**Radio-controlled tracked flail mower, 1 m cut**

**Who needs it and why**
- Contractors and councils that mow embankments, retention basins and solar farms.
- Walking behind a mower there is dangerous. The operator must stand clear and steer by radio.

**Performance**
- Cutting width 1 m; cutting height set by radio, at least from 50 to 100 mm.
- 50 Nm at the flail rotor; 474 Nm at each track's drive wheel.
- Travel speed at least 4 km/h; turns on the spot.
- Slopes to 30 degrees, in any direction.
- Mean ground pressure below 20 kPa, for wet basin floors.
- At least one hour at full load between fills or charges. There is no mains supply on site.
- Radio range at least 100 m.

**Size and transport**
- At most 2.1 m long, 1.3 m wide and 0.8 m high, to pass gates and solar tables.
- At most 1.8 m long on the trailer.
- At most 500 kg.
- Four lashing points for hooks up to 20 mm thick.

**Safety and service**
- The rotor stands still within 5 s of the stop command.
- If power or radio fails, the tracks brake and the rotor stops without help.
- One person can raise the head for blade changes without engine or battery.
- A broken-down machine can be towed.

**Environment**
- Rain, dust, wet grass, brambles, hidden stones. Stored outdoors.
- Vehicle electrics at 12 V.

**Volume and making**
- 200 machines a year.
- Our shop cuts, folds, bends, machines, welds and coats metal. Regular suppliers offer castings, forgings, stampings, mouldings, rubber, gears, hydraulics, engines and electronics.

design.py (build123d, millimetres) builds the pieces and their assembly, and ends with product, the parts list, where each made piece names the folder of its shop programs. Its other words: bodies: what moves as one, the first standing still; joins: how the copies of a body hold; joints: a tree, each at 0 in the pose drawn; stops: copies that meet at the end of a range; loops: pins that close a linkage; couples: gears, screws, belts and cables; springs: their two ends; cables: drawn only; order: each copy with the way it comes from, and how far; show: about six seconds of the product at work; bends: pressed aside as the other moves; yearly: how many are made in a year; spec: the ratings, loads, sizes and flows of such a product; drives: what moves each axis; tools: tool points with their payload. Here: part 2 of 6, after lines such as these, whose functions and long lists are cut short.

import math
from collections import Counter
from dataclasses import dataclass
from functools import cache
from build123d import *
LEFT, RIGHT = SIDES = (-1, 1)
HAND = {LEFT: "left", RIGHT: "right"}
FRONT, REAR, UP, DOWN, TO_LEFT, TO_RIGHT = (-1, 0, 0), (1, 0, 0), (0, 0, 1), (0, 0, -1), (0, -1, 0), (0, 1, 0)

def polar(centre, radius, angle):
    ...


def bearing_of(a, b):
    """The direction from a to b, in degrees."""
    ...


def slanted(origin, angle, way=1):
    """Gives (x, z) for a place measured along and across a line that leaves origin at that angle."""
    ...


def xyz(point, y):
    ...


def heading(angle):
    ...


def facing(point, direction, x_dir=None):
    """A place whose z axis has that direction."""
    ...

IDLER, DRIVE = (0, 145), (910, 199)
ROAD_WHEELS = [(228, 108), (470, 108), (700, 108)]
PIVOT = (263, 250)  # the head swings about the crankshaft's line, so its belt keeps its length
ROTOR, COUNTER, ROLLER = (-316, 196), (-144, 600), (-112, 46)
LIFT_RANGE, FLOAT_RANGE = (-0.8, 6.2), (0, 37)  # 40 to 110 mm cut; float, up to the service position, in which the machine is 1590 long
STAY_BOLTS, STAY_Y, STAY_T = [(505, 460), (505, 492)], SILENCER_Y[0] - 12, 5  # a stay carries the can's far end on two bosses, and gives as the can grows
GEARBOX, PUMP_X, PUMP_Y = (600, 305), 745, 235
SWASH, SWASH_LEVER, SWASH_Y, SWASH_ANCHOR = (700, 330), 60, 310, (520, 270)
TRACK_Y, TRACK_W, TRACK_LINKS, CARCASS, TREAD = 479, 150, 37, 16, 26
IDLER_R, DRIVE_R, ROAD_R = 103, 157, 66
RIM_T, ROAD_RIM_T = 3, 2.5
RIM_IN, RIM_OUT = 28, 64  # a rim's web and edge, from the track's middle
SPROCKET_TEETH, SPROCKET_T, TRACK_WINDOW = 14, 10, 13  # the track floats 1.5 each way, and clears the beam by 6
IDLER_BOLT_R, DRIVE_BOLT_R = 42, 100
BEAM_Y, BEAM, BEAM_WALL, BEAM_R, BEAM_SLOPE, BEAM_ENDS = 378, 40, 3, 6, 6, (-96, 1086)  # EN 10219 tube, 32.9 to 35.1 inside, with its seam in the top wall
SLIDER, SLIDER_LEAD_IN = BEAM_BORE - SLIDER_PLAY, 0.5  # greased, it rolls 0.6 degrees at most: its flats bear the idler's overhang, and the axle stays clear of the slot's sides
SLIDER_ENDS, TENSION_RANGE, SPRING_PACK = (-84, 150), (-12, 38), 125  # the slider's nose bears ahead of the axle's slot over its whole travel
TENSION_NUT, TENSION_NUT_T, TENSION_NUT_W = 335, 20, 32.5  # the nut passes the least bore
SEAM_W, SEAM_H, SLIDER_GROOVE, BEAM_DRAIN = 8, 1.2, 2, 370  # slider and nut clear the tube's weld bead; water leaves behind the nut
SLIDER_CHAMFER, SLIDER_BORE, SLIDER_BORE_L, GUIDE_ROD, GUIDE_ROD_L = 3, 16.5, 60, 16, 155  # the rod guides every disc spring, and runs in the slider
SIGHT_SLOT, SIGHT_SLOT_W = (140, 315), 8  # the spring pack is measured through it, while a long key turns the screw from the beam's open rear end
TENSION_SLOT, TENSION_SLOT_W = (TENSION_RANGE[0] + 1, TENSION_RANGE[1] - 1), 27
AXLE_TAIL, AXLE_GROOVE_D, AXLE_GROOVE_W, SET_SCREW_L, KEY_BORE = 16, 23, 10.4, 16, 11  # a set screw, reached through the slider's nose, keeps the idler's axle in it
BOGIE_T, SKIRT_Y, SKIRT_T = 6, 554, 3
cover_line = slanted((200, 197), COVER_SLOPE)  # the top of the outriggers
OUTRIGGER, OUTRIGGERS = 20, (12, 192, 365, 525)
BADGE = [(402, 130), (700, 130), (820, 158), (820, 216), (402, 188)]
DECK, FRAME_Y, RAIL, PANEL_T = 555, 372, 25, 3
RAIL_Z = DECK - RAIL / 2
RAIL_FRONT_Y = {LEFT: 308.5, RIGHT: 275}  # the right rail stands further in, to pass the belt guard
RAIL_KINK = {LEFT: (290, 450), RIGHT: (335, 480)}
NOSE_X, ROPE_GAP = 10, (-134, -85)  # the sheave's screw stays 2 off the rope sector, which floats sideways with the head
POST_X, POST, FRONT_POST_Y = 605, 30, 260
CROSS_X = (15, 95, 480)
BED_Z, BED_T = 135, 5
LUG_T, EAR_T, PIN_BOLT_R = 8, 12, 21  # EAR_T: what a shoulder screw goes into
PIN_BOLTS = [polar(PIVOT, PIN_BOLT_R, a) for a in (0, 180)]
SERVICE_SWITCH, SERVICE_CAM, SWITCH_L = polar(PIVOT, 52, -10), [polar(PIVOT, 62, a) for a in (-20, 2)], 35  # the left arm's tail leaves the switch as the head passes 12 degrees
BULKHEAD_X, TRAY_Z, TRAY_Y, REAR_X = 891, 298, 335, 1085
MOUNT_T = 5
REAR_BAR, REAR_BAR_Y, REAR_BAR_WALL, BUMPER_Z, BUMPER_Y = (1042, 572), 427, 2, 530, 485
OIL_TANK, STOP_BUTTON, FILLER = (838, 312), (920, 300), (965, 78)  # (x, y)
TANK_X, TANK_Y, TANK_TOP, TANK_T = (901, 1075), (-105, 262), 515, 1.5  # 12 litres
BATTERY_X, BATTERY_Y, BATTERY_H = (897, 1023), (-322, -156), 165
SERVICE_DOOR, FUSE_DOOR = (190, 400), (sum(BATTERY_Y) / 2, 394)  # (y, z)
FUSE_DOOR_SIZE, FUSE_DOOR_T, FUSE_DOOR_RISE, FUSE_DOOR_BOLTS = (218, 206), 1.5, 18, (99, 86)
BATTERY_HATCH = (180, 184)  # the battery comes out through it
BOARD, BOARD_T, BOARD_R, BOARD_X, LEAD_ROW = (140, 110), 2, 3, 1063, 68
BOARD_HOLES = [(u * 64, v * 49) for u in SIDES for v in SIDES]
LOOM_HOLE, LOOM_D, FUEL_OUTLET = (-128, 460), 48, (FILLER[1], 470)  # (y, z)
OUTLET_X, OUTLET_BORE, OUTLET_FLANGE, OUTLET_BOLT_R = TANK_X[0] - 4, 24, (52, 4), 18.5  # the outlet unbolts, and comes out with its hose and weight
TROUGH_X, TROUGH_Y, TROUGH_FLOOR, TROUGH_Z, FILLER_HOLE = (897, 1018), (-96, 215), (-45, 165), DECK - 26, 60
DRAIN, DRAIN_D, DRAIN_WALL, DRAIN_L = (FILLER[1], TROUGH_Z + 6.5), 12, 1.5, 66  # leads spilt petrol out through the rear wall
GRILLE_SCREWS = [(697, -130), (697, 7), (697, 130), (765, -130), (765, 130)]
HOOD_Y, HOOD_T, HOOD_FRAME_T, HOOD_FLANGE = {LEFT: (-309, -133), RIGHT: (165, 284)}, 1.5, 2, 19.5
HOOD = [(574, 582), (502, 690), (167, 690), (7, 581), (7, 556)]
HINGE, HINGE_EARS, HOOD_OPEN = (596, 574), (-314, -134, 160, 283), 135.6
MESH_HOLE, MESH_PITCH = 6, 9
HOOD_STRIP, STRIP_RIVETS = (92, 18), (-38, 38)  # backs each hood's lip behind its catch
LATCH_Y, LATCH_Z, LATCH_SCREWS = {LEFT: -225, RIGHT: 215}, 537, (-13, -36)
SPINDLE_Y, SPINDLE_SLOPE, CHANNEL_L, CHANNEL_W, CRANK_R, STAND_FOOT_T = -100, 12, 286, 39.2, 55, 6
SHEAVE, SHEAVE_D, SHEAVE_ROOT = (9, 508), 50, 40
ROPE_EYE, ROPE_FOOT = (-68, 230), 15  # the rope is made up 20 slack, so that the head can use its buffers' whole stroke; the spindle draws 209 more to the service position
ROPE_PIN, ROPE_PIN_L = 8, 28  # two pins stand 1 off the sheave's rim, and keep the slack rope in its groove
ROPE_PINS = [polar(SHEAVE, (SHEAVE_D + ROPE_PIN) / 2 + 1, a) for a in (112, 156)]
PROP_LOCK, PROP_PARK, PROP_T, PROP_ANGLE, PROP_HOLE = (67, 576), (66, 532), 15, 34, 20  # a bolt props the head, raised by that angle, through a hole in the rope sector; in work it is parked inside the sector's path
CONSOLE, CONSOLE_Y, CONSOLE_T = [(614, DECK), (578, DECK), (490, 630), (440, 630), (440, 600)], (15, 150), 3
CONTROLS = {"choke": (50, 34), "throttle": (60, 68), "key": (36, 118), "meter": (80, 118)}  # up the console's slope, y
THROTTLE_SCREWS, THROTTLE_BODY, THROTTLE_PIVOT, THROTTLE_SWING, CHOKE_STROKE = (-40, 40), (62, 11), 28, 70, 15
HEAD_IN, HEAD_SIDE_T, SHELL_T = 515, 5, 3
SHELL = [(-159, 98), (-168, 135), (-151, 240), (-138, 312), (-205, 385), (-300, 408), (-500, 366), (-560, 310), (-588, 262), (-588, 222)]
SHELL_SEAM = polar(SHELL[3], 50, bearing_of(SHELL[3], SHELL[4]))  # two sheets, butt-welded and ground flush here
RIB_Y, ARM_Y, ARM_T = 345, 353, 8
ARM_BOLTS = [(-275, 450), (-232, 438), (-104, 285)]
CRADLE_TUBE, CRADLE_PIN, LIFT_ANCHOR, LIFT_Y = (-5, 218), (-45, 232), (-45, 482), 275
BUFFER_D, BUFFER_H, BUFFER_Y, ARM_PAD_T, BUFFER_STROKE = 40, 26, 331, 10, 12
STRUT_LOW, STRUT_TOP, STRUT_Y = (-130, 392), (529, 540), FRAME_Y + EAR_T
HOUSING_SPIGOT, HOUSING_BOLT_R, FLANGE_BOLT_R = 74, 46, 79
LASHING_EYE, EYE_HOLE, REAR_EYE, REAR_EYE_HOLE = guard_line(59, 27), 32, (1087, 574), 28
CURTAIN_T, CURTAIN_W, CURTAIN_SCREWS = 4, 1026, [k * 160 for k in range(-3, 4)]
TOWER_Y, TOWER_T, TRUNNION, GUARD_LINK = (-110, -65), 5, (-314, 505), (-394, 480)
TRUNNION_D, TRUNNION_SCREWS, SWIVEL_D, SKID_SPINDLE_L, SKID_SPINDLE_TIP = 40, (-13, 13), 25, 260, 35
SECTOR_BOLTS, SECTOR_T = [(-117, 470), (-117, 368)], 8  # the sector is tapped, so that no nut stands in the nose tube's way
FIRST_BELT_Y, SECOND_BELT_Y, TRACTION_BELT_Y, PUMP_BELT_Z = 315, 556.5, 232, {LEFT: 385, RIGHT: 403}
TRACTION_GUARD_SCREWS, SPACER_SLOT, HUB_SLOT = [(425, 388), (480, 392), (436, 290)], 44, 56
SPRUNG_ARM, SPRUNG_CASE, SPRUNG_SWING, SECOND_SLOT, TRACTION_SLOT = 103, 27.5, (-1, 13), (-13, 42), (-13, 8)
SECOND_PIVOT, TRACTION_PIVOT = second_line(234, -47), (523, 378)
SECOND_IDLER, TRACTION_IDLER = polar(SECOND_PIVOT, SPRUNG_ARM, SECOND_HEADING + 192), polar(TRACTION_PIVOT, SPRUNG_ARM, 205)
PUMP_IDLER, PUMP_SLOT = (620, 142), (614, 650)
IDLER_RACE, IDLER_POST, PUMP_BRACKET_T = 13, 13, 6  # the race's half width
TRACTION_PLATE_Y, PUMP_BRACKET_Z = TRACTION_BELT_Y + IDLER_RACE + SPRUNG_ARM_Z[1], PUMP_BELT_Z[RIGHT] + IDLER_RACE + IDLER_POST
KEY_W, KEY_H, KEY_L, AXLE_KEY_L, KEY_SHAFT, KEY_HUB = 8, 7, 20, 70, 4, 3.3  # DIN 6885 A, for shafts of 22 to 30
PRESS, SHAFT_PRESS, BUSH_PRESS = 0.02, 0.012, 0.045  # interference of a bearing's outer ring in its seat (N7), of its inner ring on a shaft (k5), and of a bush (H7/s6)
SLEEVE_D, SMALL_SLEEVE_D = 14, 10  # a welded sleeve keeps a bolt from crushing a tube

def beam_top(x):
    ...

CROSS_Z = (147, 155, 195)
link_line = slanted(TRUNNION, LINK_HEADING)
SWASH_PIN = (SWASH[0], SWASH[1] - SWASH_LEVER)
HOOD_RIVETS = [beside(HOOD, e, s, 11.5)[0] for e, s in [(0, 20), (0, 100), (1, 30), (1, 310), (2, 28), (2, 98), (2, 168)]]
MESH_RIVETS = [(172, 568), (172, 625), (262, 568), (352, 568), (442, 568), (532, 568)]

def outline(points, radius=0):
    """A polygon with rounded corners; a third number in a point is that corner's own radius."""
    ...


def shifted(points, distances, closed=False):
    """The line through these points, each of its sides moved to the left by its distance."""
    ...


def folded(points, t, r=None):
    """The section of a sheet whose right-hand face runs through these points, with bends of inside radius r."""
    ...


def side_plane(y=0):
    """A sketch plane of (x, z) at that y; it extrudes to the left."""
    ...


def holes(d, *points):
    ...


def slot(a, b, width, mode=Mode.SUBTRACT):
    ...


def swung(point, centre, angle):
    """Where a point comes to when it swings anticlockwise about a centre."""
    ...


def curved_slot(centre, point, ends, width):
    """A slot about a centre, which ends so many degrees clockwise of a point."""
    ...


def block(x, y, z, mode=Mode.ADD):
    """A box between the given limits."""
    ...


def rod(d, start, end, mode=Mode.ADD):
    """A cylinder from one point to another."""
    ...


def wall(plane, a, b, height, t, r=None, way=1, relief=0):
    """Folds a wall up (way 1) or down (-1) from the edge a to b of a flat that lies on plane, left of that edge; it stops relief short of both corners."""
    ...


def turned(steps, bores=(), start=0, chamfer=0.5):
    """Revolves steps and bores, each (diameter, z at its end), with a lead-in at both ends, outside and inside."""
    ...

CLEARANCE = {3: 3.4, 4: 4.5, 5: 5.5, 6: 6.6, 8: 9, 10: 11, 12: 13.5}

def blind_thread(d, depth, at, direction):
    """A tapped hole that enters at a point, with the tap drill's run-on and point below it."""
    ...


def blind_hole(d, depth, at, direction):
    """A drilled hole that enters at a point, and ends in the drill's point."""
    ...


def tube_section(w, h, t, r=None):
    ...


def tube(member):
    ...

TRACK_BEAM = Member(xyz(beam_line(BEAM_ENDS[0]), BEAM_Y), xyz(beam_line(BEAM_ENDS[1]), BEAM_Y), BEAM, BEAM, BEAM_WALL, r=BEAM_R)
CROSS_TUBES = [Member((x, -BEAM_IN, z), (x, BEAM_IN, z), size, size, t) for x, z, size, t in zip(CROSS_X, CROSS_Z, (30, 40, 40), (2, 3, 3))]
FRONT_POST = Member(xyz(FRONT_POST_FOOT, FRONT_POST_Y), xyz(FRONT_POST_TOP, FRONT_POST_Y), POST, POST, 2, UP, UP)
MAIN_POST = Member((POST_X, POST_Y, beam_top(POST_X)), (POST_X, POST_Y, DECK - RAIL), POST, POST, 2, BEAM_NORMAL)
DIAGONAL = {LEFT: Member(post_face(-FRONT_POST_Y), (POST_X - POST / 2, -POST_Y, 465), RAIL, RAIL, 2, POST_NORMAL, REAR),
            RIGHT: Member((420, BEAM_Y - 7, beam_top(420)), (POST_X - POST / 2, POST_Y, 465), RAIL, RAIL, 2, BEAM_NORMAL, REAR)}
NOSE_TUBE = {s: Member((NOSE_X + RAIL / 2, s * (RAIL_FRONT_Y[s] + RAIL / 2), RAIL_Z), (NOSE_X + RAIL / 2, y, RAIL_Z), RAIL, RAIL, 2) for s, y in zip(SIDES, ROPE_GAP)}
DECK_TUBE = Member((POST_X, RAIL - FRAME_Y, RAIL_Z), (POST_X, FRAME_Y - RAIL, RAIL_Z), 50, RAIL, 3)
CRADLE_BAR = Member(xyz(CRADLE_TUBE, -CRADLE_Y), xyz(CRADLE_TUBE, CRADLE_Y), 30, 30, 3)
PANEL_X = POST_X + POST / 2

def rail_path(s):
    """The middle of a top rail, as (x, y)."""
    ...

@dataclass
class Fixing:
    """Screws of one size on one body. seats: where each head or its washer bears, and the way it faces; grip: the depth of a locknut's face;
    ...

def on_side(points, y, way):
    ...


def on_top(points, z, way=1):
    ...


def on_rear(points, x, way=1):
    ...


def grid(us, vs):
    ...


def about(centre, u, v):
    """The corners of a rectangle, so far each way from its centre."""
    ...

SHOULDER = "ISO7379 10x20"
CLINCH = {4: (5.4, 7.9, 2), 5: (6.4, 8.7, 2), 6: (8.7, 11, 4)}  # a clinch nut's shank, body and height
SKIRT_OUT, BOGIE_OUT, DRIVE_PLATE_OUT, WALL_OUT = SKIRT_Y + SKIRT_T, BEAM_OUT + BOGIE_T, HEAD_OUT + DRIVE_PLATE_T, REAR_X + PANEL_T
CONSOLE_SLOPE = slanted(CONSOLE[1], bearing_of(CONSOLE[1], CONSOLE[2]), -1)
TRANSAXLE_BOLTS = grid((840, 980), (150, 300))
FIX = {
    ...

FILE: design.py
    "traction tensioner": Fixing("ISO4017 M10x35", on_side([TRACTION_PIVOT], TRACTION_PLATE_Y - SPRUNG_CASE, -1)),
    "traction idler": Fixing("ISO4017 M8x40", on_side([TRACTION_IDLER], TRACTION_BELT_Y - IDLER_RACE, -1), "traction belt arm"),
}

for s in SIDES:
    web = s * (TRACK_Y + RIM_IN + RIM_T)
    FIX |= {
        f"{HAND[s]} pump idler": Fixing("ISO4017 M8x75" if s == LEFT else "ISO4017 M8x60", on_top([(PUMP_IDLER[0], s * PUMP_IDLER[1])], PUMP_BRACKET_Z + PUMP_BRACKET_T),
                                       grip=PUMP_BRACKET_Z + PUMP_BRACKET_T - PUMP_BELT_Z[s] + IDLER_RACE),
        f"{HAND[s]} swash pin": Fixing(SHOULDER, on_side([SWASH_PIN], s * (SWASH_Y + 20), s), f"{HAND[s]} swash lever"),
        f"{HAND[s]} idler rims": Fixing("ISO4762 M8x85", on_side([polar(IDLER, IDLER_BOLT_R, a) for a in range(30, 360, 60)], web + s * 12, s), f"{HAND[s]} idler", grip=74),
        f"{HAND[s]} idler axle": Fixing("ISO4017 M10x25", on_side([IDLER], s * (TRACK_Y + 43), s), f"{HAND[s]} tensioner", washer="M10x30"),
        f"{HAND[s]} drive rims": Fixing("ISO4017 M10x75", on_side([polar(DRIVE, DRIVE_BOLT_R, a) for a in range(0, 360, 90)], web, s), f"{HAND[s]} drive wheel", grip=62),
        f"{HAND[s]} drive axle": Fixing("ISO4017 M10x25", on_side([DRIVE], s * (SKIRT_OUT + 12), s), f"{HAND[s]} drive wheel", washer="M10x30"),
        f"{HAND[s]} hood": Fixing("RIVET 5x3.5", [seat for y, way in zip(HOOD_Y[s], SIDES) for seat in on_side(HOOD_RIVETS + MESH_RIVETS, y, way)], f"{HAND[s]} hood"),
        f"{HAND[s]} catch": Fixing("RIVET 4x5", on_rear(grid((LATCH_Y[s] - 9, LATCH_Y[s] + 9), [LATCH_Z + 33]), HOOD[-1][0] - 1.5, -1), f"{HAND[s]} hood"),
        f"{HAND[s]} hood strip": Fixing("RIVET 5x3.5", on_rear([(LATCH_Y[s] + v, LATCH_Z + 33) for v in STRIP_RIVETS], HOOD[-1][0], -1), f"{HAND[s]} hood"),
    }


def drill(*names, d=None, at=Location(), depth=None):
    """Holes for the screws of those fixings in the piece that stands at that place: clearance holes, unless d is given."""
    cutters = []
    for fixing in map(FIX.get, names):
        size = d or (fixing.d + 0.2 if fixing.screw.startswith("RIVET") else CLEARANCE[fixing.d])
        for point, way in fixing.seats:
            cutters.append(at.inverse() * facing(point, way) * Solid.make_cylinder(size / 2, depth or fixing.length + 0.5, Plane((0, 0, 0.01), z_dir=DOWN)))
    add(cutters, mode=Mode.SUBTRACT)


def tap(*names, at=Location()):
    """Tapped through holes for the screws of those fixings."""
    for name in names:
        drill(name, d=FIX[name].d, at=at)


def clinch_holes(*names, at=Location()):
    for name in names:
        drill(name, d=CLINCH[FIX[name].d][0], at=at)


def flat_at(y):
    """The place of a plate that is built on side_plane(), with its right face at y."""
    return Pos(0, y, 0)


def pair(inner, t):
    """The left and the right place of such a plate, t thick, whose inner face stands that far from the middle."""
    return [flat_at(-inner), flat_at(inner + t)]


# ================================================================ Frame
def make_track_beam():
    with BuildPart() as beam:
        tube(TRACK_BEAM)
        with BuildSketch(side_plane(BEAM / 2)):  # the idler's axle runs in this slot, whose ends stop it
            slot(*[(x - BEAM_ENDS[0], 0) for x in TENSION_SLOT], TENSION_SLOT_W, Mode.ADD)
        extrude(amount=BEAM_WALL, mode=Mode.SUBTRACT)
        with BuildSketch(side_plane(-BEAM / 2)):
            slot(*[(x - BEAM_ENDS[0], 0) for x in SIGHT_SLOT], SIGHT_SLOT_W, Mode.ADD)
        extrude(amount=-BEAM_WALL, mode=Mode.SUBTRACT)
        with Locations((TENSION_NUT + TENSION_NUT_T / 2 - BEAM_ENDS[0], 0, 0)):
            Cylinder(7, BEAM, mode=Mode.SUBTRACT)  # plug welds for the tension nut, which the welding jig's rod holds in place
        with Locations((BEAM_DRAIN - BEAM_ENDS[0], 0, 0)):
            Cylinder(5, BEAM, mode=Mode.SUBTRACT)
    return beam.part


def make_front_cross_tube():
    with BuildPart() as part:
        tube(CROSS_TUBES[0])
        drill("apron", d=SMALL_SLEEVE_D + 0.2, at=CROSS_TUBES[0].place)
    return part.part


def make_bed_tube():
    with BuildPart() as part:
        tube(CROSS_TUBES[1])
    return part.part


def make_front_post():
    with BuildPart() as post:
        tube(FRONT_POST)
        drill("right lift bracket", d=SLEEVE_D + 0.2, at=FRONT_POST.place)
    return post.part


def make_main_post():
    with BuildPart() as post:
        tube(MAIN_POST)
    return post.part


def make_diagonal(s):
    with BuildPart() as diagonal:
        tube(DIAGONAL[s])
    return diagonal.part


def make_nose_tube(s):
    with BuildPart() as part:
        tube(NOSE_TUBE[s])
    return part.part


def make_deck_tube():
    with BuildPart() as part:
        tube(DECK_TUBE)
        drill("spindle stand", d=SLEEVE_D + 0.2, at=DECK_TUBE.place)
        drill("grille front", "console", d=SMALL_SLEEVE_D + 0.2, at=DECK_TUBE.place)
    return part.part


def bent_tube(points, radius, w, h, t):
    """Sweeps square tube along points in space, with bends of that radius; w lies in the plane of the bends."""
    with BuildLine() as path:
        FilletPolyline(*points, radius=radius)
    a, b, c = map(Vector, points[:3])
    way = (b - a).normalized()
    sweep(Plane(a, x_dir=way.cross(c - b).cross(way), z_dir=way) * tube_section(w, h, t), path=path.wire())


RAIL_BEND_R = 75


def make_top_rail(s):
    with BuildPart() as rail:
        bent_tube([(x, y, RAIL_Z) for x, y in rail_path(s)], RAIL_BEND_R, RAIL, RAIL, 2)
        drill("strut top", depth=36)
        drill("duct lip")
    return rail.part


def make_front_brace():
    inner, low, top = FRONT_POST_Y - POST / 2, 440, DECK - RAIL
    with BuildPart() as brace:
        with BuildSketch(Plane.YZ.offset(NOSE_X + RAIL - 5)):
            add(outline([(-inner, top), (-inner, 478), (-125, low), (-60, low), (inner, 505), (inner, top), (ROPE_GAP[1], top),
                         (ROPE_GAP[1], 484, 6), (ROPE_GAP[0] - EAR_T, 484, 6), (ROPE_GAP[0] - EAR_T, top)]))
            add(outline([(-65, 518), (-65, 468), (165, 518)], 4), mode=Mode.SUBTRACT)
            add(outline([(-225, 518), (-225, 498), (-160, 478), (-160, 518)], 4), mode=Mode.SUBTRACT)
        extrude(amount=5)
    return brace.part


def make_engine_bed():
    face = CROSS_X[2] - 20
    with BuildPart() as bed:
        with BuildSketch(side_plane(215)):
            add(folded([(CROSS_X[1] - 12, BED_Z - BED_T), (face, BED_Z - BED_T), (face, CROSS_Z[2] + 10)], BED_T, 6))
        extrude(amount=485)
        with BuildSketch(Plane.XY.offset(BED_Z)):  # lets chaff and oil out
            with Locations((280, -130), (265, 85)):
                RectangleRounded(130, 110, 20)
        extrude(amount=-BED_T, mode=Mode.SUBTRACT)
        drill("engine", "duct")
    return bed.part


def make_gearbox_plate():
    with BuildPart() as plate:
        with BuildSketch(Plane.XY.offset(CROSS_Z[2] + 20)):
            add(outline([(CROSS_X[2] - 12, -90), (GEARBOX[0] + 48, -48), (GEARBOX[0] + 48, 48), (CROSS_X[2] - 12, 90)], 6))
        extrude(amount=LUG_T)
        drill("gearbox")
    return plate.part


def make_transaxle_plate():
    x, z = DRIVE
    with BuildPart() as plate:
        with BuildSketch(side_plane()):
            add(outline([(x - 92, 130), (x - 17, 130), (x - 17, z + 17, 16), (x + 17, z + 17, 16), (x + 17, 130), (x + 92, 130), (x + 92, 320), (x - 92, 320)], 6))
            holes(CLEARANCE[10], *TRANSAXLE_BOLTS)
        extrude(amount=MOUNT_T)
    return plate.part


def make_pivot_lug():
    x, z = PIVOT
    with BuildPart() as lug:
        with BuildSketch(side_plane()):
            add(outline([(x - 55, beam_top(x - 55)), (x + 74, beam_top(x + 74)), (x + 64, z + 32, 45), (x - 28, z + 32, 24)]))
            holes(20.02, PIVOT)
            holes(12.5, SERVICE_SWITCH)
            holes(6, *PIN_BOLTS)
        extrude(amount=LUG_T)
    return lug.part


def make_swash_lug():
    (x, z), foot = SWASH_ANCHOR, CROSS_Z[2] + 20
    with BuildPart() as lug:
        with BuildSketch(side_plane()):
            add(outline([(CROSS_X[2] - 15, foot), (CROSS_X[2] + 15, foot), (x + 12, z - 14, 8), (x + 12, z + 14, 10), (x - 22, z + 14, 10)]))
            holes(8, SWASH_ANCHOR)
        extrude(amount=EAR_T)
    return lug.part


def make_traction_idler_plate():
    x, foot, (u, v) = CROSS_X[2], CROSS_Z[2] + 20, TRACTION_PIVOT
    with BuildPart() as plate:
        with BuildSketch(side_plane()):
            add(outline([(x - 16, foot), (x + 16, foot), (x + 30, 290, 30), (u + 26, v - 20, 20), (u + 26, v + 28, 16), (408, v + 28, 12), (408, 290, 20), (x - 26, 255, 20)]))
            curved_slot(TRACTION_PIVOT, TRACTION_IDLER, TRACTION_SLOT, 10)
            holes(10, TRACTION_PIVOT)
            holes(6, *TRACTION_GUARD_SCREWS)
        extrude(amount=LUG_T)
    return plate.part


def make_pump_idler_bracket():
    web = POST_X - 15
    with BuildPart() as bracket:
        with BuildSketch(side_plane(25)):
            add(folded([(web, DECK - RAIL), (web, PUMP_BRACKET_Z), (PUMP_SLOT[1] + 15, PUMP_BRACKET_Z)], PUMP_BRACKET_T))
        extrude(amount=50)
        with BuildSketch(Plane.XY.offset(PUMP_BRACKET_Z)):
            slot(*grid(PUMP_SLOT, [0]), CLEARANCE[8], Mode.ADD)
        extrude(amount=PUMP_BRACKET_T, mode=Mode.SUBTRACT)
    return bracket.part


def make_silencer_stay():
    x, foot, (u, low), (_, high) = CROSS_X[2], CROSS_Z[2] + 20, *STAY_BOLTS
    with BuildPart() as stay:
        with BuildSketch(side_plane()):
            add(outline([(x - 17, foot), (x + 17, foot), (x + 32, foot + 30, 20), (u + 15, low - 20, 20), (u + 15, high + 15, 10), (u - 15, high + 15, 10), (x - 17, foot + 30, 20)]))
            holes(CLEARANCE[8], *STAY_BOLTS)
        extrude(amount=STAY_T)
    return stay.part


def make_strut_lug():
    with BuildPart() as lug:
        with BuildSketch(side_plane()):
            with Locations(STRUT_TOP):
                RectangleRounded(50, 24, 6)
            holes(8, STRUT_TOP)
        extrude(amount=EAR_T)
    return lug.part


def make_sheave_lug():
    (x, z), top = SHEAVE, DECK - RAIL
    with BuildPart() as lug:
        with BuildSketch(side_plane()):
            add(outline([(x - 13, z - 14, 10), (NOSE_X + RAIL - 5, z - 14), (NOSE_X + RAIL - 5, top), (NOSE_X, top), (NOSE_X, z + 39, 4), (x - 17, z + 39, 10), (x - 42, z + 12, 10)]))
            holes(8, SHEAVE)
            holes(ROPE_PIN + 0.2, *ROPE_PINS)
        extrude(amount=EAR_T)
    return lug.part


def make_rope_pin():
    with BuildPart() as pin:
        rod(ROPE_PIN, (0, 0, 0), (0, 0, ROPE_PIN_L))
    return pin.part


def make_prop_lug():
    (x, z), (u, v), back = PROP_LOCK, PROP_PARK, NOSE_X + RAIL
    with BuildPart() as lug:  # tapped M16 twice: to prop the head, and to park the bolt
        with BuildSketch(side_plane()):
            add(outline([(back, DECK - 23), (u - 14, v - 14, 8), (x + 15, v - 14, 12), (x + 15, z + 14, 12), (x - 13, z + 14, 12), (NOSE_X + 4, DECK + 10, 4), (NOSE_X + 4, DECK), (back, DECK)]))
            holes(16, PROP_LOCK, PROP_PARK)
        extrude(amount=PROP_T)
    return lug.part


def make_hinge_ear():
    x, z = HINGE
    with BuildPart() as ear:
        with BuildSketch(side_plane()):
            add(outline([(x - 13, DECK), (x + 16, DECK), (x + 12, z + 14, 10), (x - 13, z + 14, 10)]))
            holes(10.5, HINGE)
        extrude(amount=6)
    return ear.part


def make_latch_plate():
    with BuildPart() as plate:
        with BuildSketch(Plane.YZ.offset(HOOD[-1][0])):
            with Locations((0, LATCH_Z - 15)):
                RectangleRounded(30, 62, 4)
        extrude(amount=PANEL_T)
        clinch_holes("latch", at=Pos(0, LATCH_Y[RIGHT], 0))
    return plate.part


def make_bogie_plate():
    with BuildPart() as plate:
        with BuildSketch(side_plane()):
            add(outline([(185, 86), (735, 86), (765, 130), cover_line(565, 4), cover_line(-15, 4)], 6))
            holes(CLEARANCE[10], *ROAD_WHEELS)
        extrude(amount=BOGIE_T)
    return plate.part


def make_outrigger():
    length = SKIRT_Y - BOGIE_OUT
    with BuildPart() as bar:
        Box(OUTRIGGER, OUTRIGGER, length, align=(Align.CENTER, Align.CENTER, Align.MIN))
        blind_thread(8, 20, (0, 0, length), DOWN)
        rod(6, (-OUTRIGGER / 2, 0, length - 36), (OUTRIGGER / 2, 0, length - 36), Mode.SUBTRACT)
    return bar.part


def make_side_panel(s):
    bend = 2 * PANEL_T
    top, back, plane = DECK - bend, REAR_X - bend, side_plane(FRAME_Y)
    with BuildPart() as panel:
        with BuildSketch(plane):
            add(outline([(PANEL_X, 440), (850, 468), (985, 468), (1000, 450), (1000, beam_top(1000)), (back, beam_top(back)), (back, 515), (1045, top), (PANEL_X, top)]))
            add(outline([(PANEL_X, 492), (PANEL_X + 26, 492, 4), (PANEL_X + 26, 528, 4), (PANEL_X, 528)]), mode=Mode.SUBTRACT)
        extrude(amount=PANEL_T)
        wall(plane, (1045, top), (POST_X + 25, top), FRAME_Y - TRAY_Y, PANEL_T)
        wall(plane, (back, 290), (back, 515), 28, PANEL_T)
        if s == LEFT:
            mirror(about=Plane.XZ, mode=Mode.REPLACE)
        drill("rear bar", "bumper front")
        clinch_holes("side cover", "rear wall", "grille", "rear deck")
    return panel.part


def make_tray():
    with BuildPart() as tray:  # carries tank and battery, and shields them from the engine's heat
        with BuildSketch(side_plane(TRAY_Y)):
            add(folded([(REAR_X, 268), (REAR_X, TRAY_Z), (BULKHEAD_X + PANEL_T, TRAY_Z), (BULKHEAD_X + PANEL_T, DECK), (BULKHEAD_X - 28, DECK)], PANEL_T))
        extrude(amount=2 * TRAY_Y)
        block((BULKHEAD_X, BULKHEAD_X + PANEL_T), (PANEL_T - FRAME_Y, FRAME_Y - PANEL_T), (470, DECK - 14))
        with BuildSketch(Plane.YZ.offset(BULKHEAD_X)):  # ways for the leads and the tank's outlet
            with Locations(LOOM_HOLE):
                Circle(LOOM_D / 2)
            with Locations(FUEL_OUTLET):
                Circle(OUTLET_FLANGE[0] / 2 + 3)
        extrude(amount=PANEL_T, mode=Mode.SUBTRACT)
        clinch_holes("tank", "strap foot", "strap tab", "receiver", "fuel pump", "rear wall", "grille", "rear deck")
    return tray.part


# ================================================================ Covers
def make_rear_wall():
    slope = slanted((WALL_OUT, 522), 135, -1)
    with BuildPart() as panel:
        with BuildSketch(side_plane(FRAME_Y - PANEL_T)):
            add(folded([(WALL_OUT, 268), slope(0), (WALL_OUT - 36, DECK + PANEL_T), (TROUGH_X[1] + 2, DECK + PANEL_T)], PANEL_T))
        extrude(amount=2 * (FRAME_Y - PANEL_T))
        with BuildSketch(Plane.YZ.offset(REAR_X)):
            with Locations(SERVICE_DOOR):
                RectangleRounded(160, 150, 10)
            with Locations((FUSE_DOOR[0], FUSE_DOOR[1] - 1)):
                RectangleRounded(*BATTERY_HATCH, 4)
            with Locations((-25, SERVICE_DOOR[1])), GridLocations(0, 16, 1, 10):
                SlotOverall(110, 7)
        extrude(amount=PANEL_T, mode=Mode.SUBTRACT)
        with BuildSketch(Plane(xyz(slope(20), DRAIN[0]), x_dir=TO_RIGHT, z_dir=heading(45))):
            SlotOverall(44, 22)
            with Locations((FRAME_Y - 52 - DRAIN[0], 0)):
                RectangleRounded(14, 24, 3)
        extrude(amount=-PANEL_T, mode=Mode.SUBTRACT)
        drill("rear wall", "trough")
        clinch_holes("service door", "fuse door", "fuse box")
    return panel.part


def make_service_door():
    with BuildPart() as door:
        with BuildSketch(Plane.YZ.offset(WALL_OUT)):
            with Locations(SERVICE_DOOR):
                RectangleRounded(204, 194, 8)
        extrude(amount=2)
        drill("service door")
    return door.part


def make_fuse_door():
    plane, corners = Plane.YZ.offset(WALL_OUT + FUSE_DOOR_RISE), about(FUSE_DOOR, *[size / 2 - 2 * FUSE_DOOR_T for size in FUSE_DOOR_SIZE])
    face = [corners[k] for k in (0, 2, 3, 1)]
    with BuildPart() as door:
        with BuildSketch(plane):
            add(outline(face))
        extrude(amount=FUSE_DOOR_T)
        for a, b in zip(face, face[1:] + face[:1]):
            wall(plane, a, b, FUSE_DOOR_RISE + FUSE_DOOR_T, FUSE_DOOR_T, way=-1, relief=0.75)
        drill("fuse door")
    return door.part


def make_grille_deck():
    side, front, rear = FRAME_Y - 14, 615, 876
    with BuildPart() as deck:
        with BuildSketch(Plane.XY.offset(DECK)):
            add(outline([(front, -300), (670, -side), (rear, -side), (rear, side), (670, side), (front, 300),
                         (front, SPINDLE_Y + 26), (front + 20, SPINDLE_Y + 26), (front + 20, SPINDLE_Y - 26), (front, SPINDLE_Y - 26)], 3))
            slots = [(x, s * y) for s in SIDES for x, y in grid(range(665, 850, 46), range(150, 330, 19)) if math.dist((x, y), OIL_TANK) > 52 and (x, y) != (665, 321)]
            with Locations(*slots):
                RectangleRounded(39, 11, 2, mode=Mode.SUBTRACT)
            with Locations(*grid((637, 670), range(-38, 120, 19))):
                RectangleRounded(27, 11, 2, mode=Mode.SUBTRACT)
            holes(36.5, *[(OIL_TANK[0], s * OIL_TANK[1]) for s in SIDES])
        extrude(amount=2)
        drill("grille front", "grille", "grille brace")
    return deck.part


def make_grille_brace():
    (front, left), (rear, right) = GRILLE_SCREWS[0], GRILLE_SCREWS[-1]
    with BuildPart() as brace:  # stiffens the deck above the belts
        with BuildSketch(side_plane(right + 11)):
            add(folded([(rear + 18, DECK - 20), (rear + 18, DECK), (front - 11, DECK)], 2))
        extrude(amount=right - left + 22)
        drill("grille brace")
    return brace.part


TROUGH = [(TROUGH_Y[0], DECK), *[(y, TROUGH_Z) for y in TROUGH_FLOOR], (TROUGH_Y[1], DECK)]


def make_rear_deck():
    front = 877
    with BuildPart() as deck:
        with BuildSketch(Plane.YZ.offset(front)):
            add(folded([(-128, DECK), *TROUGH, (FRAME_Y - 6, DECK)], 2))
        extrude(amount=TROUGH_X[1] - front)
        block((front, TROUGH_X[0]), (-102, 222), (TROUGH_Z, DECK + 2), Mode.SUBTRACT)
        rod(FILLER_HOLE, (*FILLER, TROUGH_Z), (*FILLER, TROUGH_Z + 2), Mode.SUBTRACT)
        rod(22.3, (*STOP_BUTTON, DECK), (*STOP_BUTTON, DECK + 2), Mode.SUBTRACT)  # IEC 60947-5-1 panel hole
        drill("rear deck")
    return deck.part


def make_trough_front():
    with BuildPart() as end:
        with BuildSketch(Plane.YZ.offset(TROUGH_X[0] - 2)):
            add(outline([(TROUGH_Y[0] - 4, DECK + 2), (TROUGH_Y[0] - 4, DECK - 2), *[(y, TROUGH_Z - 3) for y in TROUGH_FLOOR], (TROUGH_Y[1] + 4, DECK - 2), (TROUGH_Y[1] + 4, DECK + 2)], 1))
        extrude(amount=2)
    return end.part


def make_trough_back():
    x = TROUGH_X[1]
    with BuildPart() as end:
        with BuildSketch(side_plane(TROUGH_Y[1] + 4)):
            add(folded([(x + 24, DECK), (x, DECK), (x, TROUGH_Z - 6)], 2))
        extrude(amount=TROUGH_Y[1] - TROUGH_Y[0] + 8)
        rod(DRAIN_D + 0.2, (x, *DRAIN), (x + 2, *DRAIN), Mode.SUBTRACT)
        clinch_holes("trough")
    return end.part


def make_drain_pipe():
    return make_ring(DRAIN_D, DRAIN_D - 2 * DRAIN_WALL, DRAIN_L)


def make_side_cover():
    with BuildPart() as cover:
        with BuildSketch(side_plane()):
            add(outline([(640, beam_top(640) + 8), (955, beam_top(955) + 8), (925, 490), (892, 490), (892, 400), (880, 400), (848, 489), (640, 464)], 3))
        extrude(amount=1.5)
        drill("side cover", at=pair(FRAME_Y, 1.5)[1])
    return cover.part


def make_air_duct():
    web, t, x0, x1, top = -235, 1.5, 130, 440, DECK - RAIL - 3
    plane = side_plane(web + t)
    with BuildPart() as duct:  # leads the air from the left hood down to the flywheel
        with BuildSketch(plane):
            add(outline([(x0 + 3, BED_Z + 3), (x1 - 3, BED_Z + 3), (x1 - 3, top), (x0 + 3, top)]))
        extrude(amount=t)
        wall(plane, (x0 + 3, top), (x0 + 3, BED_Z + 8), 108, t, way=-1)
        wall(plane, (x1 - 3, BED_Z + 8), (x1 - 3, top), 108, t, way=-1)
        wall(plane, (x0 + 8, BED_Z + 3), (x1 - 8, BED_Z + 3), 30, t)
        lip = RAIL / 2 - RAIL_FRONT_Y[LEFT]
        extrude(Plane.YZ.offset(x0 + 8) * folded([(web + t, top), (web + t, top + 3), (lip + t, top + 3), (lip + t, DECK - 2)], t), amount=RAIL_KINK[LEFT][0] - x0 - 22, dir=REAR)
        drill("duct", "duct lip")
    return duct.part


def make_apron():
    with BuildPart() as apron:
        with BuildSketch(Plane.YZ.offset(CROSS_X[0] + 15)):
            add(outline([(-345, CROSS_Z[0] + 14), (-352, 18), (352, 18), (345, CROSS_Z[0] + 14)], 4))
        extrude(amount=CURTAIN_T)
        drill("apron")
    return apron.part


def make_apron_strip():
    with BuildPart() as strip:
        with BuildSketch(Plane.YZ.offset(CROSS_X[0] + 15 + CURTAIN_T)):
            with Locations((0, CROSS_Z[0])):
                RectangleRounded(660, 24, 3)
        extrude(amount=3)
        drill("apron")
    return strip.part


def make_rear_bar():
    with BuildPart() as bar:
        Cylinder(10, 2 * REAR_BAR_Y)
        Cylinder(10 - REAR_BAR_WALL, 2 * REAR_BAR_Y, mode=Mode.SUBTRACT)
    return bar.part


def make_rear_bracket():
    with BuildPart() as bracket:
        with BuildSketch(side_plane()):
            add(outline([(998, 476), (1028, 476), (1070, 514), (1113, 514), (1110, 597, 20), (1066, 597), (1024, 589), (998, 545)], 6))
            holes(20.4, REAR_BAR)
            holes(REAR_EYE_HOLE, REAR_EYE)
        extrude(amount=4)
        drill("rear bar", "bumper rear", at=pair(FRAME_Y, 4)[0])
    return bracket.part


def make_bumper():
    with BuildPart() as bumper:
        with BuildSketch(Plane.XY.offset(BUMPER_Z - 14)):
            add(folded([(1113, -FRAME_Y - 4), (1078, -FRAME_Y - 4), (1027, 4 - BUMPER_Y), (956, 4 - BUMPER_Y), (874, -FRAME_Y), (838, -FRAME_Y)], 4))
        extrude(amount=28)
        drill("bumper front", "bumper rear")
    return bumper.part


def on_console(name):
    """A control's place on the console's slope: x runs up it, z out of it."""
    (along, y), slope = CONTROLS[name], bearing_of(CONSOLE[1], CONSOLE[2])
    return facing(xyz(CONSOLE_SLOPE(along, CONSOLE_T), y), heading(slope - 90), heading(slope))


def make_console():
    middle = sum(CONSOLE_Y) / 2
    with BuildPart() as console:
        with BuildSketch(side_plane(CONSOLE_Y[1])):
            add(folded(CONSOLE[::-1], CONSOLE_T))
        extrude(amount=CONSOLE_Y[1] - CONSOLE_Y[0])
        with BuildSketch(Plane(on_console("throttle"))):
            RectangleRounded(*[size + 1 for size in THROTTLE_BODY], 2)
        extrude(amount=-CONSOLE_T, mode=Mode.SUBTRACT)
        for name, d in (("key", 22.3), ("meter", 36.5), ("choke", 12.3)):
            with Locations(on_console(name)):
                Cylinder(d / 2, 2 * CONSOLE_T + 1, mode=Mode.SUBTRACT)
        tap("throttle")
        rod(12.3, (466, middle, CONSOLE[2][1]), (466, middle, CONSOLE[2][1] + CONSOLE_T), Mode.SUBTRACT)  # lamp
        drill("console")
    return console.part

def perforations(region, margin, avoid=()):
    """The centres of the staggered holes that lie inside a convex, anticlockwise polygon, row by row."""
    inner = shifted(region, [margin] * len(region), closed=True)
    (x0, y0), (x1, y1) = (map(f, zip(*inner)) for f in (min, max))
    rise = MESH_PITCH * math.sqrt(3) / 2
    spots = [(x0 + (i + j % 2 / 2) * MESH_PITCH, y0 + j * rise) for j in range(int((y1 - y0) / rise) + 1) for i in range(int((x1 - x0) / MESH_PITCH) + 1)]
    inside = lambda p: all((b[0] - a[0]) * (p[1] - a[1]) - (b[1] - a[1]) * (p[0] - a[0]) > -1e-6 for a, b in zip(inner, inner[1:] + inner[:1]))
    return [p for p in spots if inside(p) and all(math.dist(p, q) > 10.5 for q in avoid)]


def perforated(face, spots):
    return Face(face.outer_wire(), [Wire.make_circle(MESH_HOLE / 2, Plane((*p, 0))) for p in spots])


def make_hood_top(s):
    bend = 2 * HOOD_T
    y0, y1 = HOOD_Y[s][0] + bend, HOOD_Y[s][1] - bend
    with BuildPart() as top:
        with BuildSketch(side_plane(y1)):
            add(folded(HOOD, HOOD_T))
        extrude(amount=y1 - y0)
        drill(f"{HAND[s]} catch", f"{HAND[s]} hood strip")
        fields = []
        for a, b, before, after in zip(HOOD, HOOD[1:4], (0, 12, 8), (12, 8, 12)):  # rear slope, top, front slope
            length, heading = math.dist(a, b), bearing_of(a, b)
            plane = Plane(xyz(a, y0), x_dir=xyz(polar((0, 0), 1, heading), 0), z_dir=xyz(polar((0, 0), 1, heading + 90), 0))
            wall(plane, (before, 0), (length - after, 0), HOOD_FLANGE, HOOD_T)
            wall(plane, (length - after, y1 - y0), (before, y1 - y0), HOOD_FLANGE, HOOD_T)
            fields += [(plane, p) for p in perforations([(1.5, 0), (length - 1.5, 0), (length - 1.5, y1 - y0), (1.5, y1 - y0)], 6.5)]
        drill(f"{HAND[s]} hood")
        add([plane * Solid.make_cylinder(MESH_HOLE / 2, HOOD_T + 1, Plane((*p, -0.5))) for plane, p in fields], mode=Mode.SUBTRACT, clean=False)
    return top.part


def make_hood_frame():
    edge = shifted(HOOD, [2 * HOOD_T + 0.5] * 4)
    x, z = HINGE
    with BuildPart() as frame:
        with BuildSketch(side_plane()):
            add(outline([(edge[4][0], DECK), (x - 30, DECK), (x - 16, z - 12), (x + 12, z - 12, 10), (x + 12, z + 12, 10), (edge[0][0] + 6, z + 12), (edge[0][0] + 6, z + 3), (edge[0][0], z + 3), *edge[:4]]))
            add(outline([(182, 578), (545, 578), (487, 667), (182, 667)], 8), mode=Mode.SUBTRACT)
            holes(10.3, HINGE)
            holes(5.2, *HOOD_RIVETS, *MESH_RIVETS)
        extrude(amount=HOOD_FRAME_T)
    return frame.part


def make_hood_strip():
    with BuildPart() as strip:
        with BuildSketch(Plane.YZ.offset(HOOD[-1][0] + HOOD_T)):
            with Locations((0, LATCH_Z + 32)):
                RectangleRounded(*HOOD_STRIP, 2)
        extrude(amount=HOOD_FRAME_T)
        drill("right catch", "right hood strip", at=Pos(0, LATCH_Y[RIGHT], 0))
    return strip.part


def hood_mesh_outline():
    edge = shifted(HOOD, [HOOD_FLANGE + 0.5] * 4)
    return [(162, DECK + 2), polar(edge[0], (edge[0][1] - DECK - 2) / math.sin(math.radians(bearing_of(*HOOD[:2]))), bearing_of(HOOD[1], HOOD[0])), edge[1], edge[2], (162, 663)]


def make_hood_mesh():
    with BuildPart() as mesh:
        with BuildSketch() as blank:
            add(outline(hood_mesh_outline()))
        extrude(side_plane() * perforated(blank.sketch.face(), perforations(hood_mesh_outline(), 5.5, MESH_RIVETS)), amount=HOOD_T, dir=TO_LEFT, clean=False)
        add([Solid.make_cylinder(2.6, HOOD_T, Plane(xyz(p, 0), z_dir=TO_LEFT)) for p in MESH_RIVETS], mode=Mode.SUBTRACT, clean=False)
    return mesh.part


HINGE_ROD_L = HINGE_EARS[-1] + 6 - HINGE_EARS[0]


def make_tapped_rod(length):
    with BuildPart() as part:
        Cylinder(5, length, align=(Align.CENTER, Align.CENTER, Align.MIN))
        blind_thread(6, 12, (0, 0, 0), UP)
        blind_thread(6, 12, (0, 0, length), DOWN)
    return part.part


# ================================================================ Tank and battery
TANK_FLOOR = TRAY_Z + 3
NECK_THREAD, NECK_TOP = 58, 578


def make_tank_floor():
    with BuildPart() as floor:
        with BuildSketch(Plane.XY.offset(TRAY_Z)):
            add(outline([(TANK_X[0] - 3, TANK_Y[0] - 26), (TANK_X[1] + 3, TANK_Y[0] - 26), (TANK_X[1] + 3, TANK_Y[1] + 26), (TANK_X[0] - 3, TANK_Y[1] + 26)], 6))
        extrude(amount=3)
        drill("tank")
    return floor.part


def make_tank_shell():
    with BuildPart() as shell:
        with BuildSketch(Plane.YZ.offset(TANK_X[0])):
            add(folded([(TANK_Y[1], TANK_FLOOR), (TANK_Y[1], TANK_TOP), (TANK_Y[0], TANK_TOP), (TANK_Y[0], TANK_FLOOR)], TANK_T))
        extrude(amount=TANK_X[1] - TANK_X[0])
        rod(50, (*FILLER, TANK_TOP - TANK_T), (*FILLER, TANK_TOP), Mode.SUBTRACT)
    return shell.part


def make_tank_wall(front):
    y0, y1, top = TANK_Y[0] + TANK_T, TANK_Y[1] - TANK_T, TANK_TOP - TANK_T
    with BuildPart() as plate:
        with BuildSketch(Plane.YZ.offset(TANK_X[0] if front else TANK_X[1] - TANK_T)):
            add(outline([(y0, TANK_FLOOR), (y1, TANK_FLOOR), (y1, top, TANK_T), (y0, top, TANK_T)]))
            if front:
                holes(OUTLET_FLANGE[0] + 0.2, FUEL_OUTLET)
        extrude(amount=TANK_T)
    return plate.part


def make_filler_neck():
    height = NECK_TOP - TANK_TOP
    with BuildPart() as neck:  # M58 x 2 for the cap
        turned([(54, height - 14), (NECK_THREAD, height)], [(50, height)], chamfer=0.8)
    return neck.part


TANK_RING_L, OUTLET_SPIGOT, BARB_L, PICK_UP_L = 16, 12, 18, 44
O_RING, O_RING_GROOVE = (20, 2.5), (-8, -4.6)  # bore and cord; squeezed by 20%
OUTLET_L, OUTLET_INSIDE = OUTLET_FLANGE[1] + BARB_L, OUTLET_SPIGOT + BARB_L


def make_tank_ring():
    with BuildPart() as ring:
        turned([(OUTLET_FLANGE[0], 0)], [(OUTLET_BORE, 0)], -TANK_RING_L, 1)
        for s in SIDES:
            blind_thread(5, 8, (s * OUTLET_BOLT_R, 0, 0), DOWN)
    return ring.part


def make_tank_outlet():
    spigot = OUTLET_BORE - 0.08
    with BuildPart() as outlet:  # a beaded barb at each end for 6 mm fuel hose; the inner hose ends in a weight, which follows the fuel on any slope
        turned([(9, 4 - OUTLET_INSIDE), (8, -OUTLET_SPIGOT), (spigot, O_RING_GROOVE[0]), (O_RING[0], O_RING_GROOVE[1]), (spigot, 0), OUTLET_FLANGE, (8, OUTLET_L - 4), (9, OUTLET_L)],
               [(5, OUTLET_L)], -OUTLET_INSIDE, 0.3)
        with PolarLocations(OUTLET_BOLT_R, 2):
            Hole(CLEARANCE[5] / 2)
    return outlet.part


def make_battery_strap():
    x, top = BATTERY_X[1], TRAY_Z + BATTERY_H
    with BuildPart() as strap:
        with BuildSketch(side_plane(sum(BATTERY_Y) / 2 + 15)):
            add(folded([(BULKHEAD_X + PANEL_T, top + 29), (BULKHEAD_X + PANEL_T, top), (x, top), (x, TRAY_Z), (x + 30, TRAY_Z)], 2))
        extrude(amount=30)
        drill("strap foot", "strap tab")
    return strap.part


def make_battery_stop():
    with BuildPart() as stop:
        Box(100, 8, 15, align=(Align.CENTER, Align.CENTER, Align.MIN))
    return stop.part


def make_fuse_board():
    with BuildPart() as board:
        with BuildSketch():
            RectangleRounded(*BOARD, BOARD_R)
            holes(3.2, *BOARD_HOLES)
        extrude(amount=BOARD_T)
    return board.part


# ================================================================ Undercarriage
def dish(profile, t):
    """A spun rim: its web lies on z = 0, and profile is its outer face, as (radius, z)."""
    revolve(Plane.XZ * folded(profile, t, 2 * t), Axis.Z)


RIM_DEPTH = RIM_OUT - RIM_IN
IDLER_RIM = [(30.1, 0), (70, 0), (82, 12), (IDLER_R, 16), (IDLER_R, RIM_DEPTH)]
DRIVE_RIM = [(25.1, 0), (118, 0), (130, 12), (DRIVE_R, 17), (DRIVE_R, RIM_DEPTH)]
ROAD_RIM = [(25.1, 0), (44, 0), (ROAD_R, 12), (ROAD_R, RIM_DEPTH)]


def make_idler_rim():
    with BuildPart() as rim:
        dish(IDLER_RIM, RIM_T)
        with PolarLocations(IDLER_BOLT_R, 6, 30):
            Hole(CLEARANCE[8] / 2)
    return rim.part


def make_drive_rim():
    with BuildPart() as rim:
        dish(DRIVE_RIM, RIM_T)
        with PolarLocations(DRIVE_BOLT_R, 4):
            Hole(CLEARANCE[10] / 2)
    return rim.part


def make_road_rim():
    with BuildPart() as rim:
        dish(ROAD_RIM, ROAD_RIM_T)
    return rim.part


IDLER_HUB, WHEEL_HUB = 43, 35  # half lengths
WHEEL_SEAT = (42 - PRESS, 12)  # 6004: diameter and depth


def make_idler_hub():
    seat = 47 - PRESS  # 6204
    with BuildPart() as hub:
        turned([(60, -RIM_IN), (104, RIM_IN), (60, IDLER_HUB)], [(seat, 14 - IDLER_HUB), (41, IDLER_HUB - 14), (seat, IDLER_HUB)], -IDLER_HUB)
        with PolarLocations(IDLER_BOLT_R, 6, 30):
            Hole(CLEARANCE[8] / 2)
    return hub.part


def make_idler_cap():
    with BuildPart() as cap:
        with BuildSketch():
            Circle(56)
            Circle(30.3, mode=Mode.SUBTRACT)
            with PolarLocations(IDLER_BOLT_R, 6, 30):
                Circle(CLEARANCE[8] / 2, mode=Mode.SUBTRACT)
        extrude(amount=12)
    return cap.part


def make_idler_axle():
    shoulder, end = TRACK_Y - IDLER_HUB - BEAM_Y, TRACK_Y + IDLER_HUB - BEAM_Y - 0.5
    with BuildPart() as axle:  # z = 0 in the slider's middle; it ends short, so that the bolt clamps the bearings
        turned([(24.96, -AXLE_GROOVE_W / 2), (AXLE_GROOVE_D, AXLE_GROOVE_W / 2), (24.96, shoulder), (20, end)], start=-AXLE_TAIL, chamfer=0.5)
        blind_thread(10, 26, (0, 0, end), DOWN)
    return axle.part


def square_bar(x0, x1, size):
    block((x0, x1), (-size / 2, size / 2), (-size / 2, size / 2))


def make_slider():
    with BuildPart() as slider:
        square_bar(*SLIDER_ENDS, SLIDER)
        chamfer(slider.edges().filter_by(Axis.X), SLIDER_CHAMFER)
        chamfer([*slider.edges().filter_by(Axis.Y), *slider.edges().filter_by(Axis.Z)], SLIDER_LEAD_IN)
        blind_hole(SLIDER_BORE, SLIDER_BORE_L, (SLIDER_ENDS[1], 0, 0), FRONT)
        rod(25, (0, -SLIDER / 2, 0), (0, SLIDER / 2, 0), Mode.SUBTRACT)
        rod(10, (SLIDER_ENDS[0], 0, 0), (0, 0, 0), Mode.SUBTRACT)
        blind_hole(KEY_BORE, -SLIDER_ENDS[0] - AXLE_GROOVE_D / 2 - SET_SCREW_L - 2, (SLIDER_ENDS[0], 0, 0), REAR)
        block(SLIDER_ENDS, (-SEAM_W / 2, SEAM_W / 2), (SLIDER / 2 - SLIDER_GROOVE, SLIDER / 2), Mode.SUBTRACT)
    return slider.part


def make_tension_nut():
    size, floor = TENSION_NUT_W, BEAM_WALL - BEAM / 2
    with BuildPart() as nut:  # M16; it lies on the tube's bottom wall
        with BuildSketch(Plane.YZ):
            with Locations((0, floor + size / 2)):
                RectangleRounded(size, size, BEAM_R - BEAM_WALL + 1.5)
            with Locations((0, floor + size)):
                RectangleRounded(SEAM_W, 2 * SEAM_H, 1, mode=Mode.SUBTRACT)
            holes(16, (0, 0))
        extrude(amount=TENSION_NUT_T)
    return nut.part


SPRING_SEAT = 8


def make_guide_rod():
    with BuildPart() as part:
        rod(GUIDE_ROD, (0, 0, 0), (0, 0, GUIDE_ROD_L))
    return part.part


def make_road_hub():
    seat, depth = WHEEL_SEAT
    with BuildPart() as hub:
        turned([(50, -RIM_IN), (56, RIM_IN), (50, WHEEL_HUB)], [(seat, depth - WHEEL_HUB), (37, WHEEL_HUB - depth), (seat, WHEEL_HUB)], -WHEEL_HUB)
    return hub.part


def axle(half, shoulder):
    """A fixed axle for two 6004 bearings, tapped M10 at both ends."""
    turned([(20, -shoulder), (25, shoulder), (20, half)], start=-half)
    for way in SIDES:
        blind_thread(10, 22, (0, 0, way * half), (0, 0, -way))


AXLE_HALF = SKIRT_Y - TRACK_Y


def make_road_axle():
    with BuildPart() as part:
        axle(AXLE_HALF, WHEEL_HUB - 12)
    return part.part


def make_drive_hub():
    with BuildPart() as hub:
        turned([(50, WHEEL_HUB)], [(25.02, WHEEL_HUB)], -WHEEL_HUB)
        block((0, 12.5 + KEY_HUB), (-KEY_W / 2, KEY_W / 2), (-WHEEL_HUB, WHEEL_HUB), Mode.SUBTRACT)
    return hub.part


def make_sprocket():
    flank, tip = DRIVE_R - 2, DRIVE_R + 13
    with BuildPart() as sprocket:
        with BuildSketch():
            Circle(DRIVE_R)
            with PolarLocations(0, SPROCKET_TEETH):
                add(outline([(flank, -21), (tip, -9, 5), (tip, 9, 5), (flank, 21)]))
            Circle(25.15, mode=Mode.SUBTRACT)
            with PolarLocations(DRIVE_BOLT_R, 4):
                Circle(CLEARANCE[10] / 2, mode=Mode.SUBTRACT)
            with PolarLocations(88, 4, 45):
                Circle(42, mode=Mode.SUBTRACT)
        extrude(amount=SPROCKET_T / 2, both=True)
    return sprocket.part


def make_outboard_housing(lead_in=0.5):
    with BuildPart() as housing:
        with BuildSketch():
            Circle(33)
            with PolarLocations(36, 4, 45):
                Circle(11)
            fillet([v for v in vertices() if abs(math.hypot(v.X, v.Y) - 33) < 0.01], 6)
            with PolarLocations(36, 4, 45):
                Circle(CLEARANCE[8] / 2, mode=Mode.SUBTRACT)
            Circle((47 - PRESS) / 2, mode=Mode.SUBTRACT)  # 6005
        extrude(amount=12)
        if lead_in:
            chamfer(housing.faces().sort_by(Axis.Z)[-1].inner_wires().sort_by(SortBy.LENGTH)[-1].edges(), lead_in)
    return housing.part


def make_track_skirt(s):
    plane, corners = side_plane(SKIRT_OUT), [(198, 90), (742, 90), (962, 160)]
    with BuildPart() as skirt:
        with BuildSketch(plane):
            add(outline([*corners, (962, 250, 6), cover_line(-2, 2)]))
            holes(40, DRIVE)
        extrude(amount=SKIRT_T)
        for a, b in zip(corners, corners[1:]):
            wall(plane, a, b, 17, SKIRT_T, way=-1, relief=1.5)
        if s == LEFT:
            mirror(about=Plane.XZ, mode=Mode.REPLACE)
        drill("skirt", "axle outer", "outboard", "badge")
    return skirt.part


COVER_W = 144


def make_track_cover():
    with BuildPart() as cover:
        with BuildSketch():
            add(outline([(0, -COVER_W / 2), (538, -COVER_W / 2), (538, COVER_W / 2), (0, COVER_W / 2)], 3))
            holes(CLEARANCE[6], *grid(OUTRIGGERS, (36 - COVER_W / 2, COVER_W / 2 - 36)))
        extrude(amount=2)
    return cover.part


def make_badge():
    with BuildPart() as badge:
        with BuildSketch(side_plane()):
            add(outline(BADGE, 8))
        extrude(amount=2)
        drill("badge", at=pair(SKIRT_OUT, 2)[1])
    return badge.part


# ================================================================ Head
def make_head_shell():
    with BuildPart() as shell:
        with BuildSketch(side_plane(HEAD_IN)):
            add(folded([SHELL_SEAM, *SHELL[4:]], SHELL_T))
        extrude(amount=2 * HEAD_IN)
        drill("lip curtain")
    return shell.part


def make_head_back():
    with BuildPart() as back:
        with BuildSketch(side_plane(HEAD_IN)):
            add(folded([*SHELL[:4], SHELL_SEAM], SHELL_T))
        extrude(amount=2 * HEAD_IN)
    return back.part


def fit_to_shell():
    """Trims a sketch to the outside of the shell."""
    add(folded(SHELL, SHELL_T), mode=Mode.SUBTRACT)
    add(outline(shifted(SHELL, [SHELL_T / 2] * len(SHELL))), mode=Mode.SUBTRACT)


def make_head_side(s):
    x, z = ROTOR
    with BuildPart() as side:
        with BuildSketch(side_plane()):
            add(outline([(-588, 218), (-588, 264), (-562, 313), (-501, 369), (-300, 411), (-255, 406, 120), (-203, 389, 120), (-160, 352, 120), (-129, 316), (-132, 292),
                         (-149, 240), (-166, 135), (-157, 98), (-160, 56), (-385, 40), (-490, 66), (-562, 155)], 6))
            holes(HOUSING_SPIGOT + 0.4, ROTOR)
            with Locations((x, z - 100)):  # the rotor goes in through this slot
                Rectangle(34, 200, mode=Mode.SUBTRACT)
        extrude(amount=HEAD_SIDE_T)
        place = pair(HEAD_IN, HEAD_SIDE_T)[s == RIGHT]
        drill("left flange", "flange foot", "drive plate", "skid pivot", "skid guide", at=place)
        drill("housing", at=place, depth=30)
    return side.part


def make_head_rib():
    with BuildPart() as rib:
        with BuildSketch(side_plane()):
            add(outline([(-430, 376), (-430, 384), (-296, 468, 12), (-215, 452, 12), (-160, 385, 30), (-86, 304, 12), (-86, 268, 12), (-126, 215, 30), (-126, 130, 30),
                         (-88, 56, 16), (-98, 24, 16), (-128, 24, 16), (-150, 76, 10), (-159, 99), (-200, 200)]))
            fit_to_shell()
        extrude(amount=ARM_T)
        drill("arm", "roller", at=pair(RIB_Y, ARM_T)[1])
    return rib.part


def make_tower_cheek(with_arm):
    with BuildPart() as cheek:
        with BuildSketch(side_plane()):
            add(outline([(-345, 385), (-335, 450, 20), link_line(-34, -12) + (6,), link_line(-34, 36), link_line(30, 36), link_line(34, -14) + (10,), (-287, 440, 20), (-272, 385)]))
            if with_arm:
                add(outline([(-300, 385), (-290, 432), (-125, 486), (-103, 482), (-103, 352), (-150, 312)], 6))
                add(outline([(-240, 420), (-134, 458), (-134, 352), (-196, 404)], 5), mode=Mode.SUBTRACT)
                holes(CLEARANCE[8], *SECTOR_BOLTS)
            fit_to_shell()
            holes(TRUNNION_D + 0.4, TRUNNION)
        extrude(amount=TOWER_T)
    return cheek.part


TOWER_MID, TOWER_GAP = (sum(TOWER_Y) + TOWER_T) / 2, TOWER_Y[1] - TOWER_Y[0] - TOWER_T


def make_tower_cap():
    with BuildPart() as cap:
        with BuildSketch():
            RectangleRounded(60, TOWER_GAP + TOWER_T, 2)
        extrude(amount=3)
    return cap.part


TRUNNION_HALF = TOWER_GAP / 2 + TOWER_T + 0.5


def make_trunnion():
    with BuildPart() as trunnion:  # the nut of the skid spindle, M16
        Cylinder(TRUNNION_D / 2, 2 * TRUNNION_HALF)
        rod(16, (-TRUNNION_D, 0, 0), (TRUNNION_D, 0, 0), Mode.SUBTRACT)
        for y, way in grid(TRUNNION_SCREWS, SIDES):
            blind_thread(5, 9, (0, y, way * TRUNNION_HALF), (0, 0, -way))
    return trunnion.part


def make_swivel():
    with BuildPart() as swivel:
        Cylinder(SWIVEL_D / 2, 2 * TRUNNION_HALF)
        rod(16.5, (-SWIVEL_D, 0, 0), (SWIVEL_D, 0, 0), Mode.SUBTRACT)
    return swivel.part


def make_trunnion_disc():
    with BuildPart() as disc:
        with BuildSketch():
            Circle(27)
            holes(CLEARANCE[5], *grid([0], TRUNNION_SCREWS))
        extrude(amount=3)
    return disc.part


SECTOR_R, SCALE_R = 358, (381, 393)
SCALE_TICKS = [bearing_of(PIVOT, SHEAVE) + LIFT_RANGE[0] + k * (LIFT_RANGE[1] - LIFT_RANGE[0]) / 4 + 2 for k in range(5)]


def make_rope_sector(scale=True):
    with BuildPart() as sector:  # holds the rope's eye, and carries the five-step height scale
        with BuildSketch(side_plane()):
            add(outline([(-130, 484), (-3, 551), (28, 511), (-80, 213), (-130, 213)], 6))
            holes(2 * SECTOR_R, PIVOT)
            add(outline([(-110, 213), (ROPE_EYE[0] + ROPE_FOOT, 213, 6), (ROPE_EYE[0] + ROPE_FOOT, ROPE_EYE[1] + ROPE_FOOT, 6), polar(PIVOT, SECTOR_R + 2, 168)]))  # a foot for the rope's eye
            holes(8, *SECTOR_BOLTS)
            holes(PROP_HOLE, swung(PROP_LOCK, PIVOT, PROP_ANGLE))
            holes(CLEARANCE[8], ROPE_EYE)
        extrude(amount=SECTOR_T)
        if scale:
            with BuildSketch(side_plane(-SECTOR_T)):
                for angle in SCALE_TICKS:
                    with Locations(polar(PIVOT, sum(SCALE_R) / 2, angle)):
                        Rectangle(SCALE_R[1] - SCALE_R[0], 0.3, rotation=angle)
            extrude(amount=-0.3, mode=Mode.SUBTRACT)
    return sector.part


BUFFER_Z = CRADLE_TUBE[1] + CRADLE_BAR.h / 2
ARM_REST = BUFFER_Z + BUFFER_STROKE


def arm_sketch(upper):
    """A lift arm, with that upper edge from the pivot to the front."""
    x, z = PIVOT
    add(outline([(-296, 436, 6), (-205, 412, 20), (-121, 326, 20), (-121, 264, 8), (-32, ARM_REST, 20), (22, ARM_REST, 20), (x + 30, z - 32, 28), *upper, (-292, 472, 6)]))
    holes(23, PIVOT)
    holes(CLEARANCE[10], *ARM_BOLTS)


def make_left_arm():
    with BuildPart() as arm:
        with BuildSketch(side_plane()):
            add(outline([PIVOT, *[(*p, 3) for p in SERVICE_CAM]]))
            arm_sketch([(PIVOT[0] + 30, PIVOT[1] + 24, 26)])
            add(outline([(-84, 356), (-84, 300), (-22, 280), (22, 280), (22, 322)], 8), mode=Mode.SUBTRACT)
            add(outline([(52, 311), (52, 274), (180, 266)], 6), mode=Mode.SUBTRACT)
        extrude(amount=ARM_T)
    return arm.part
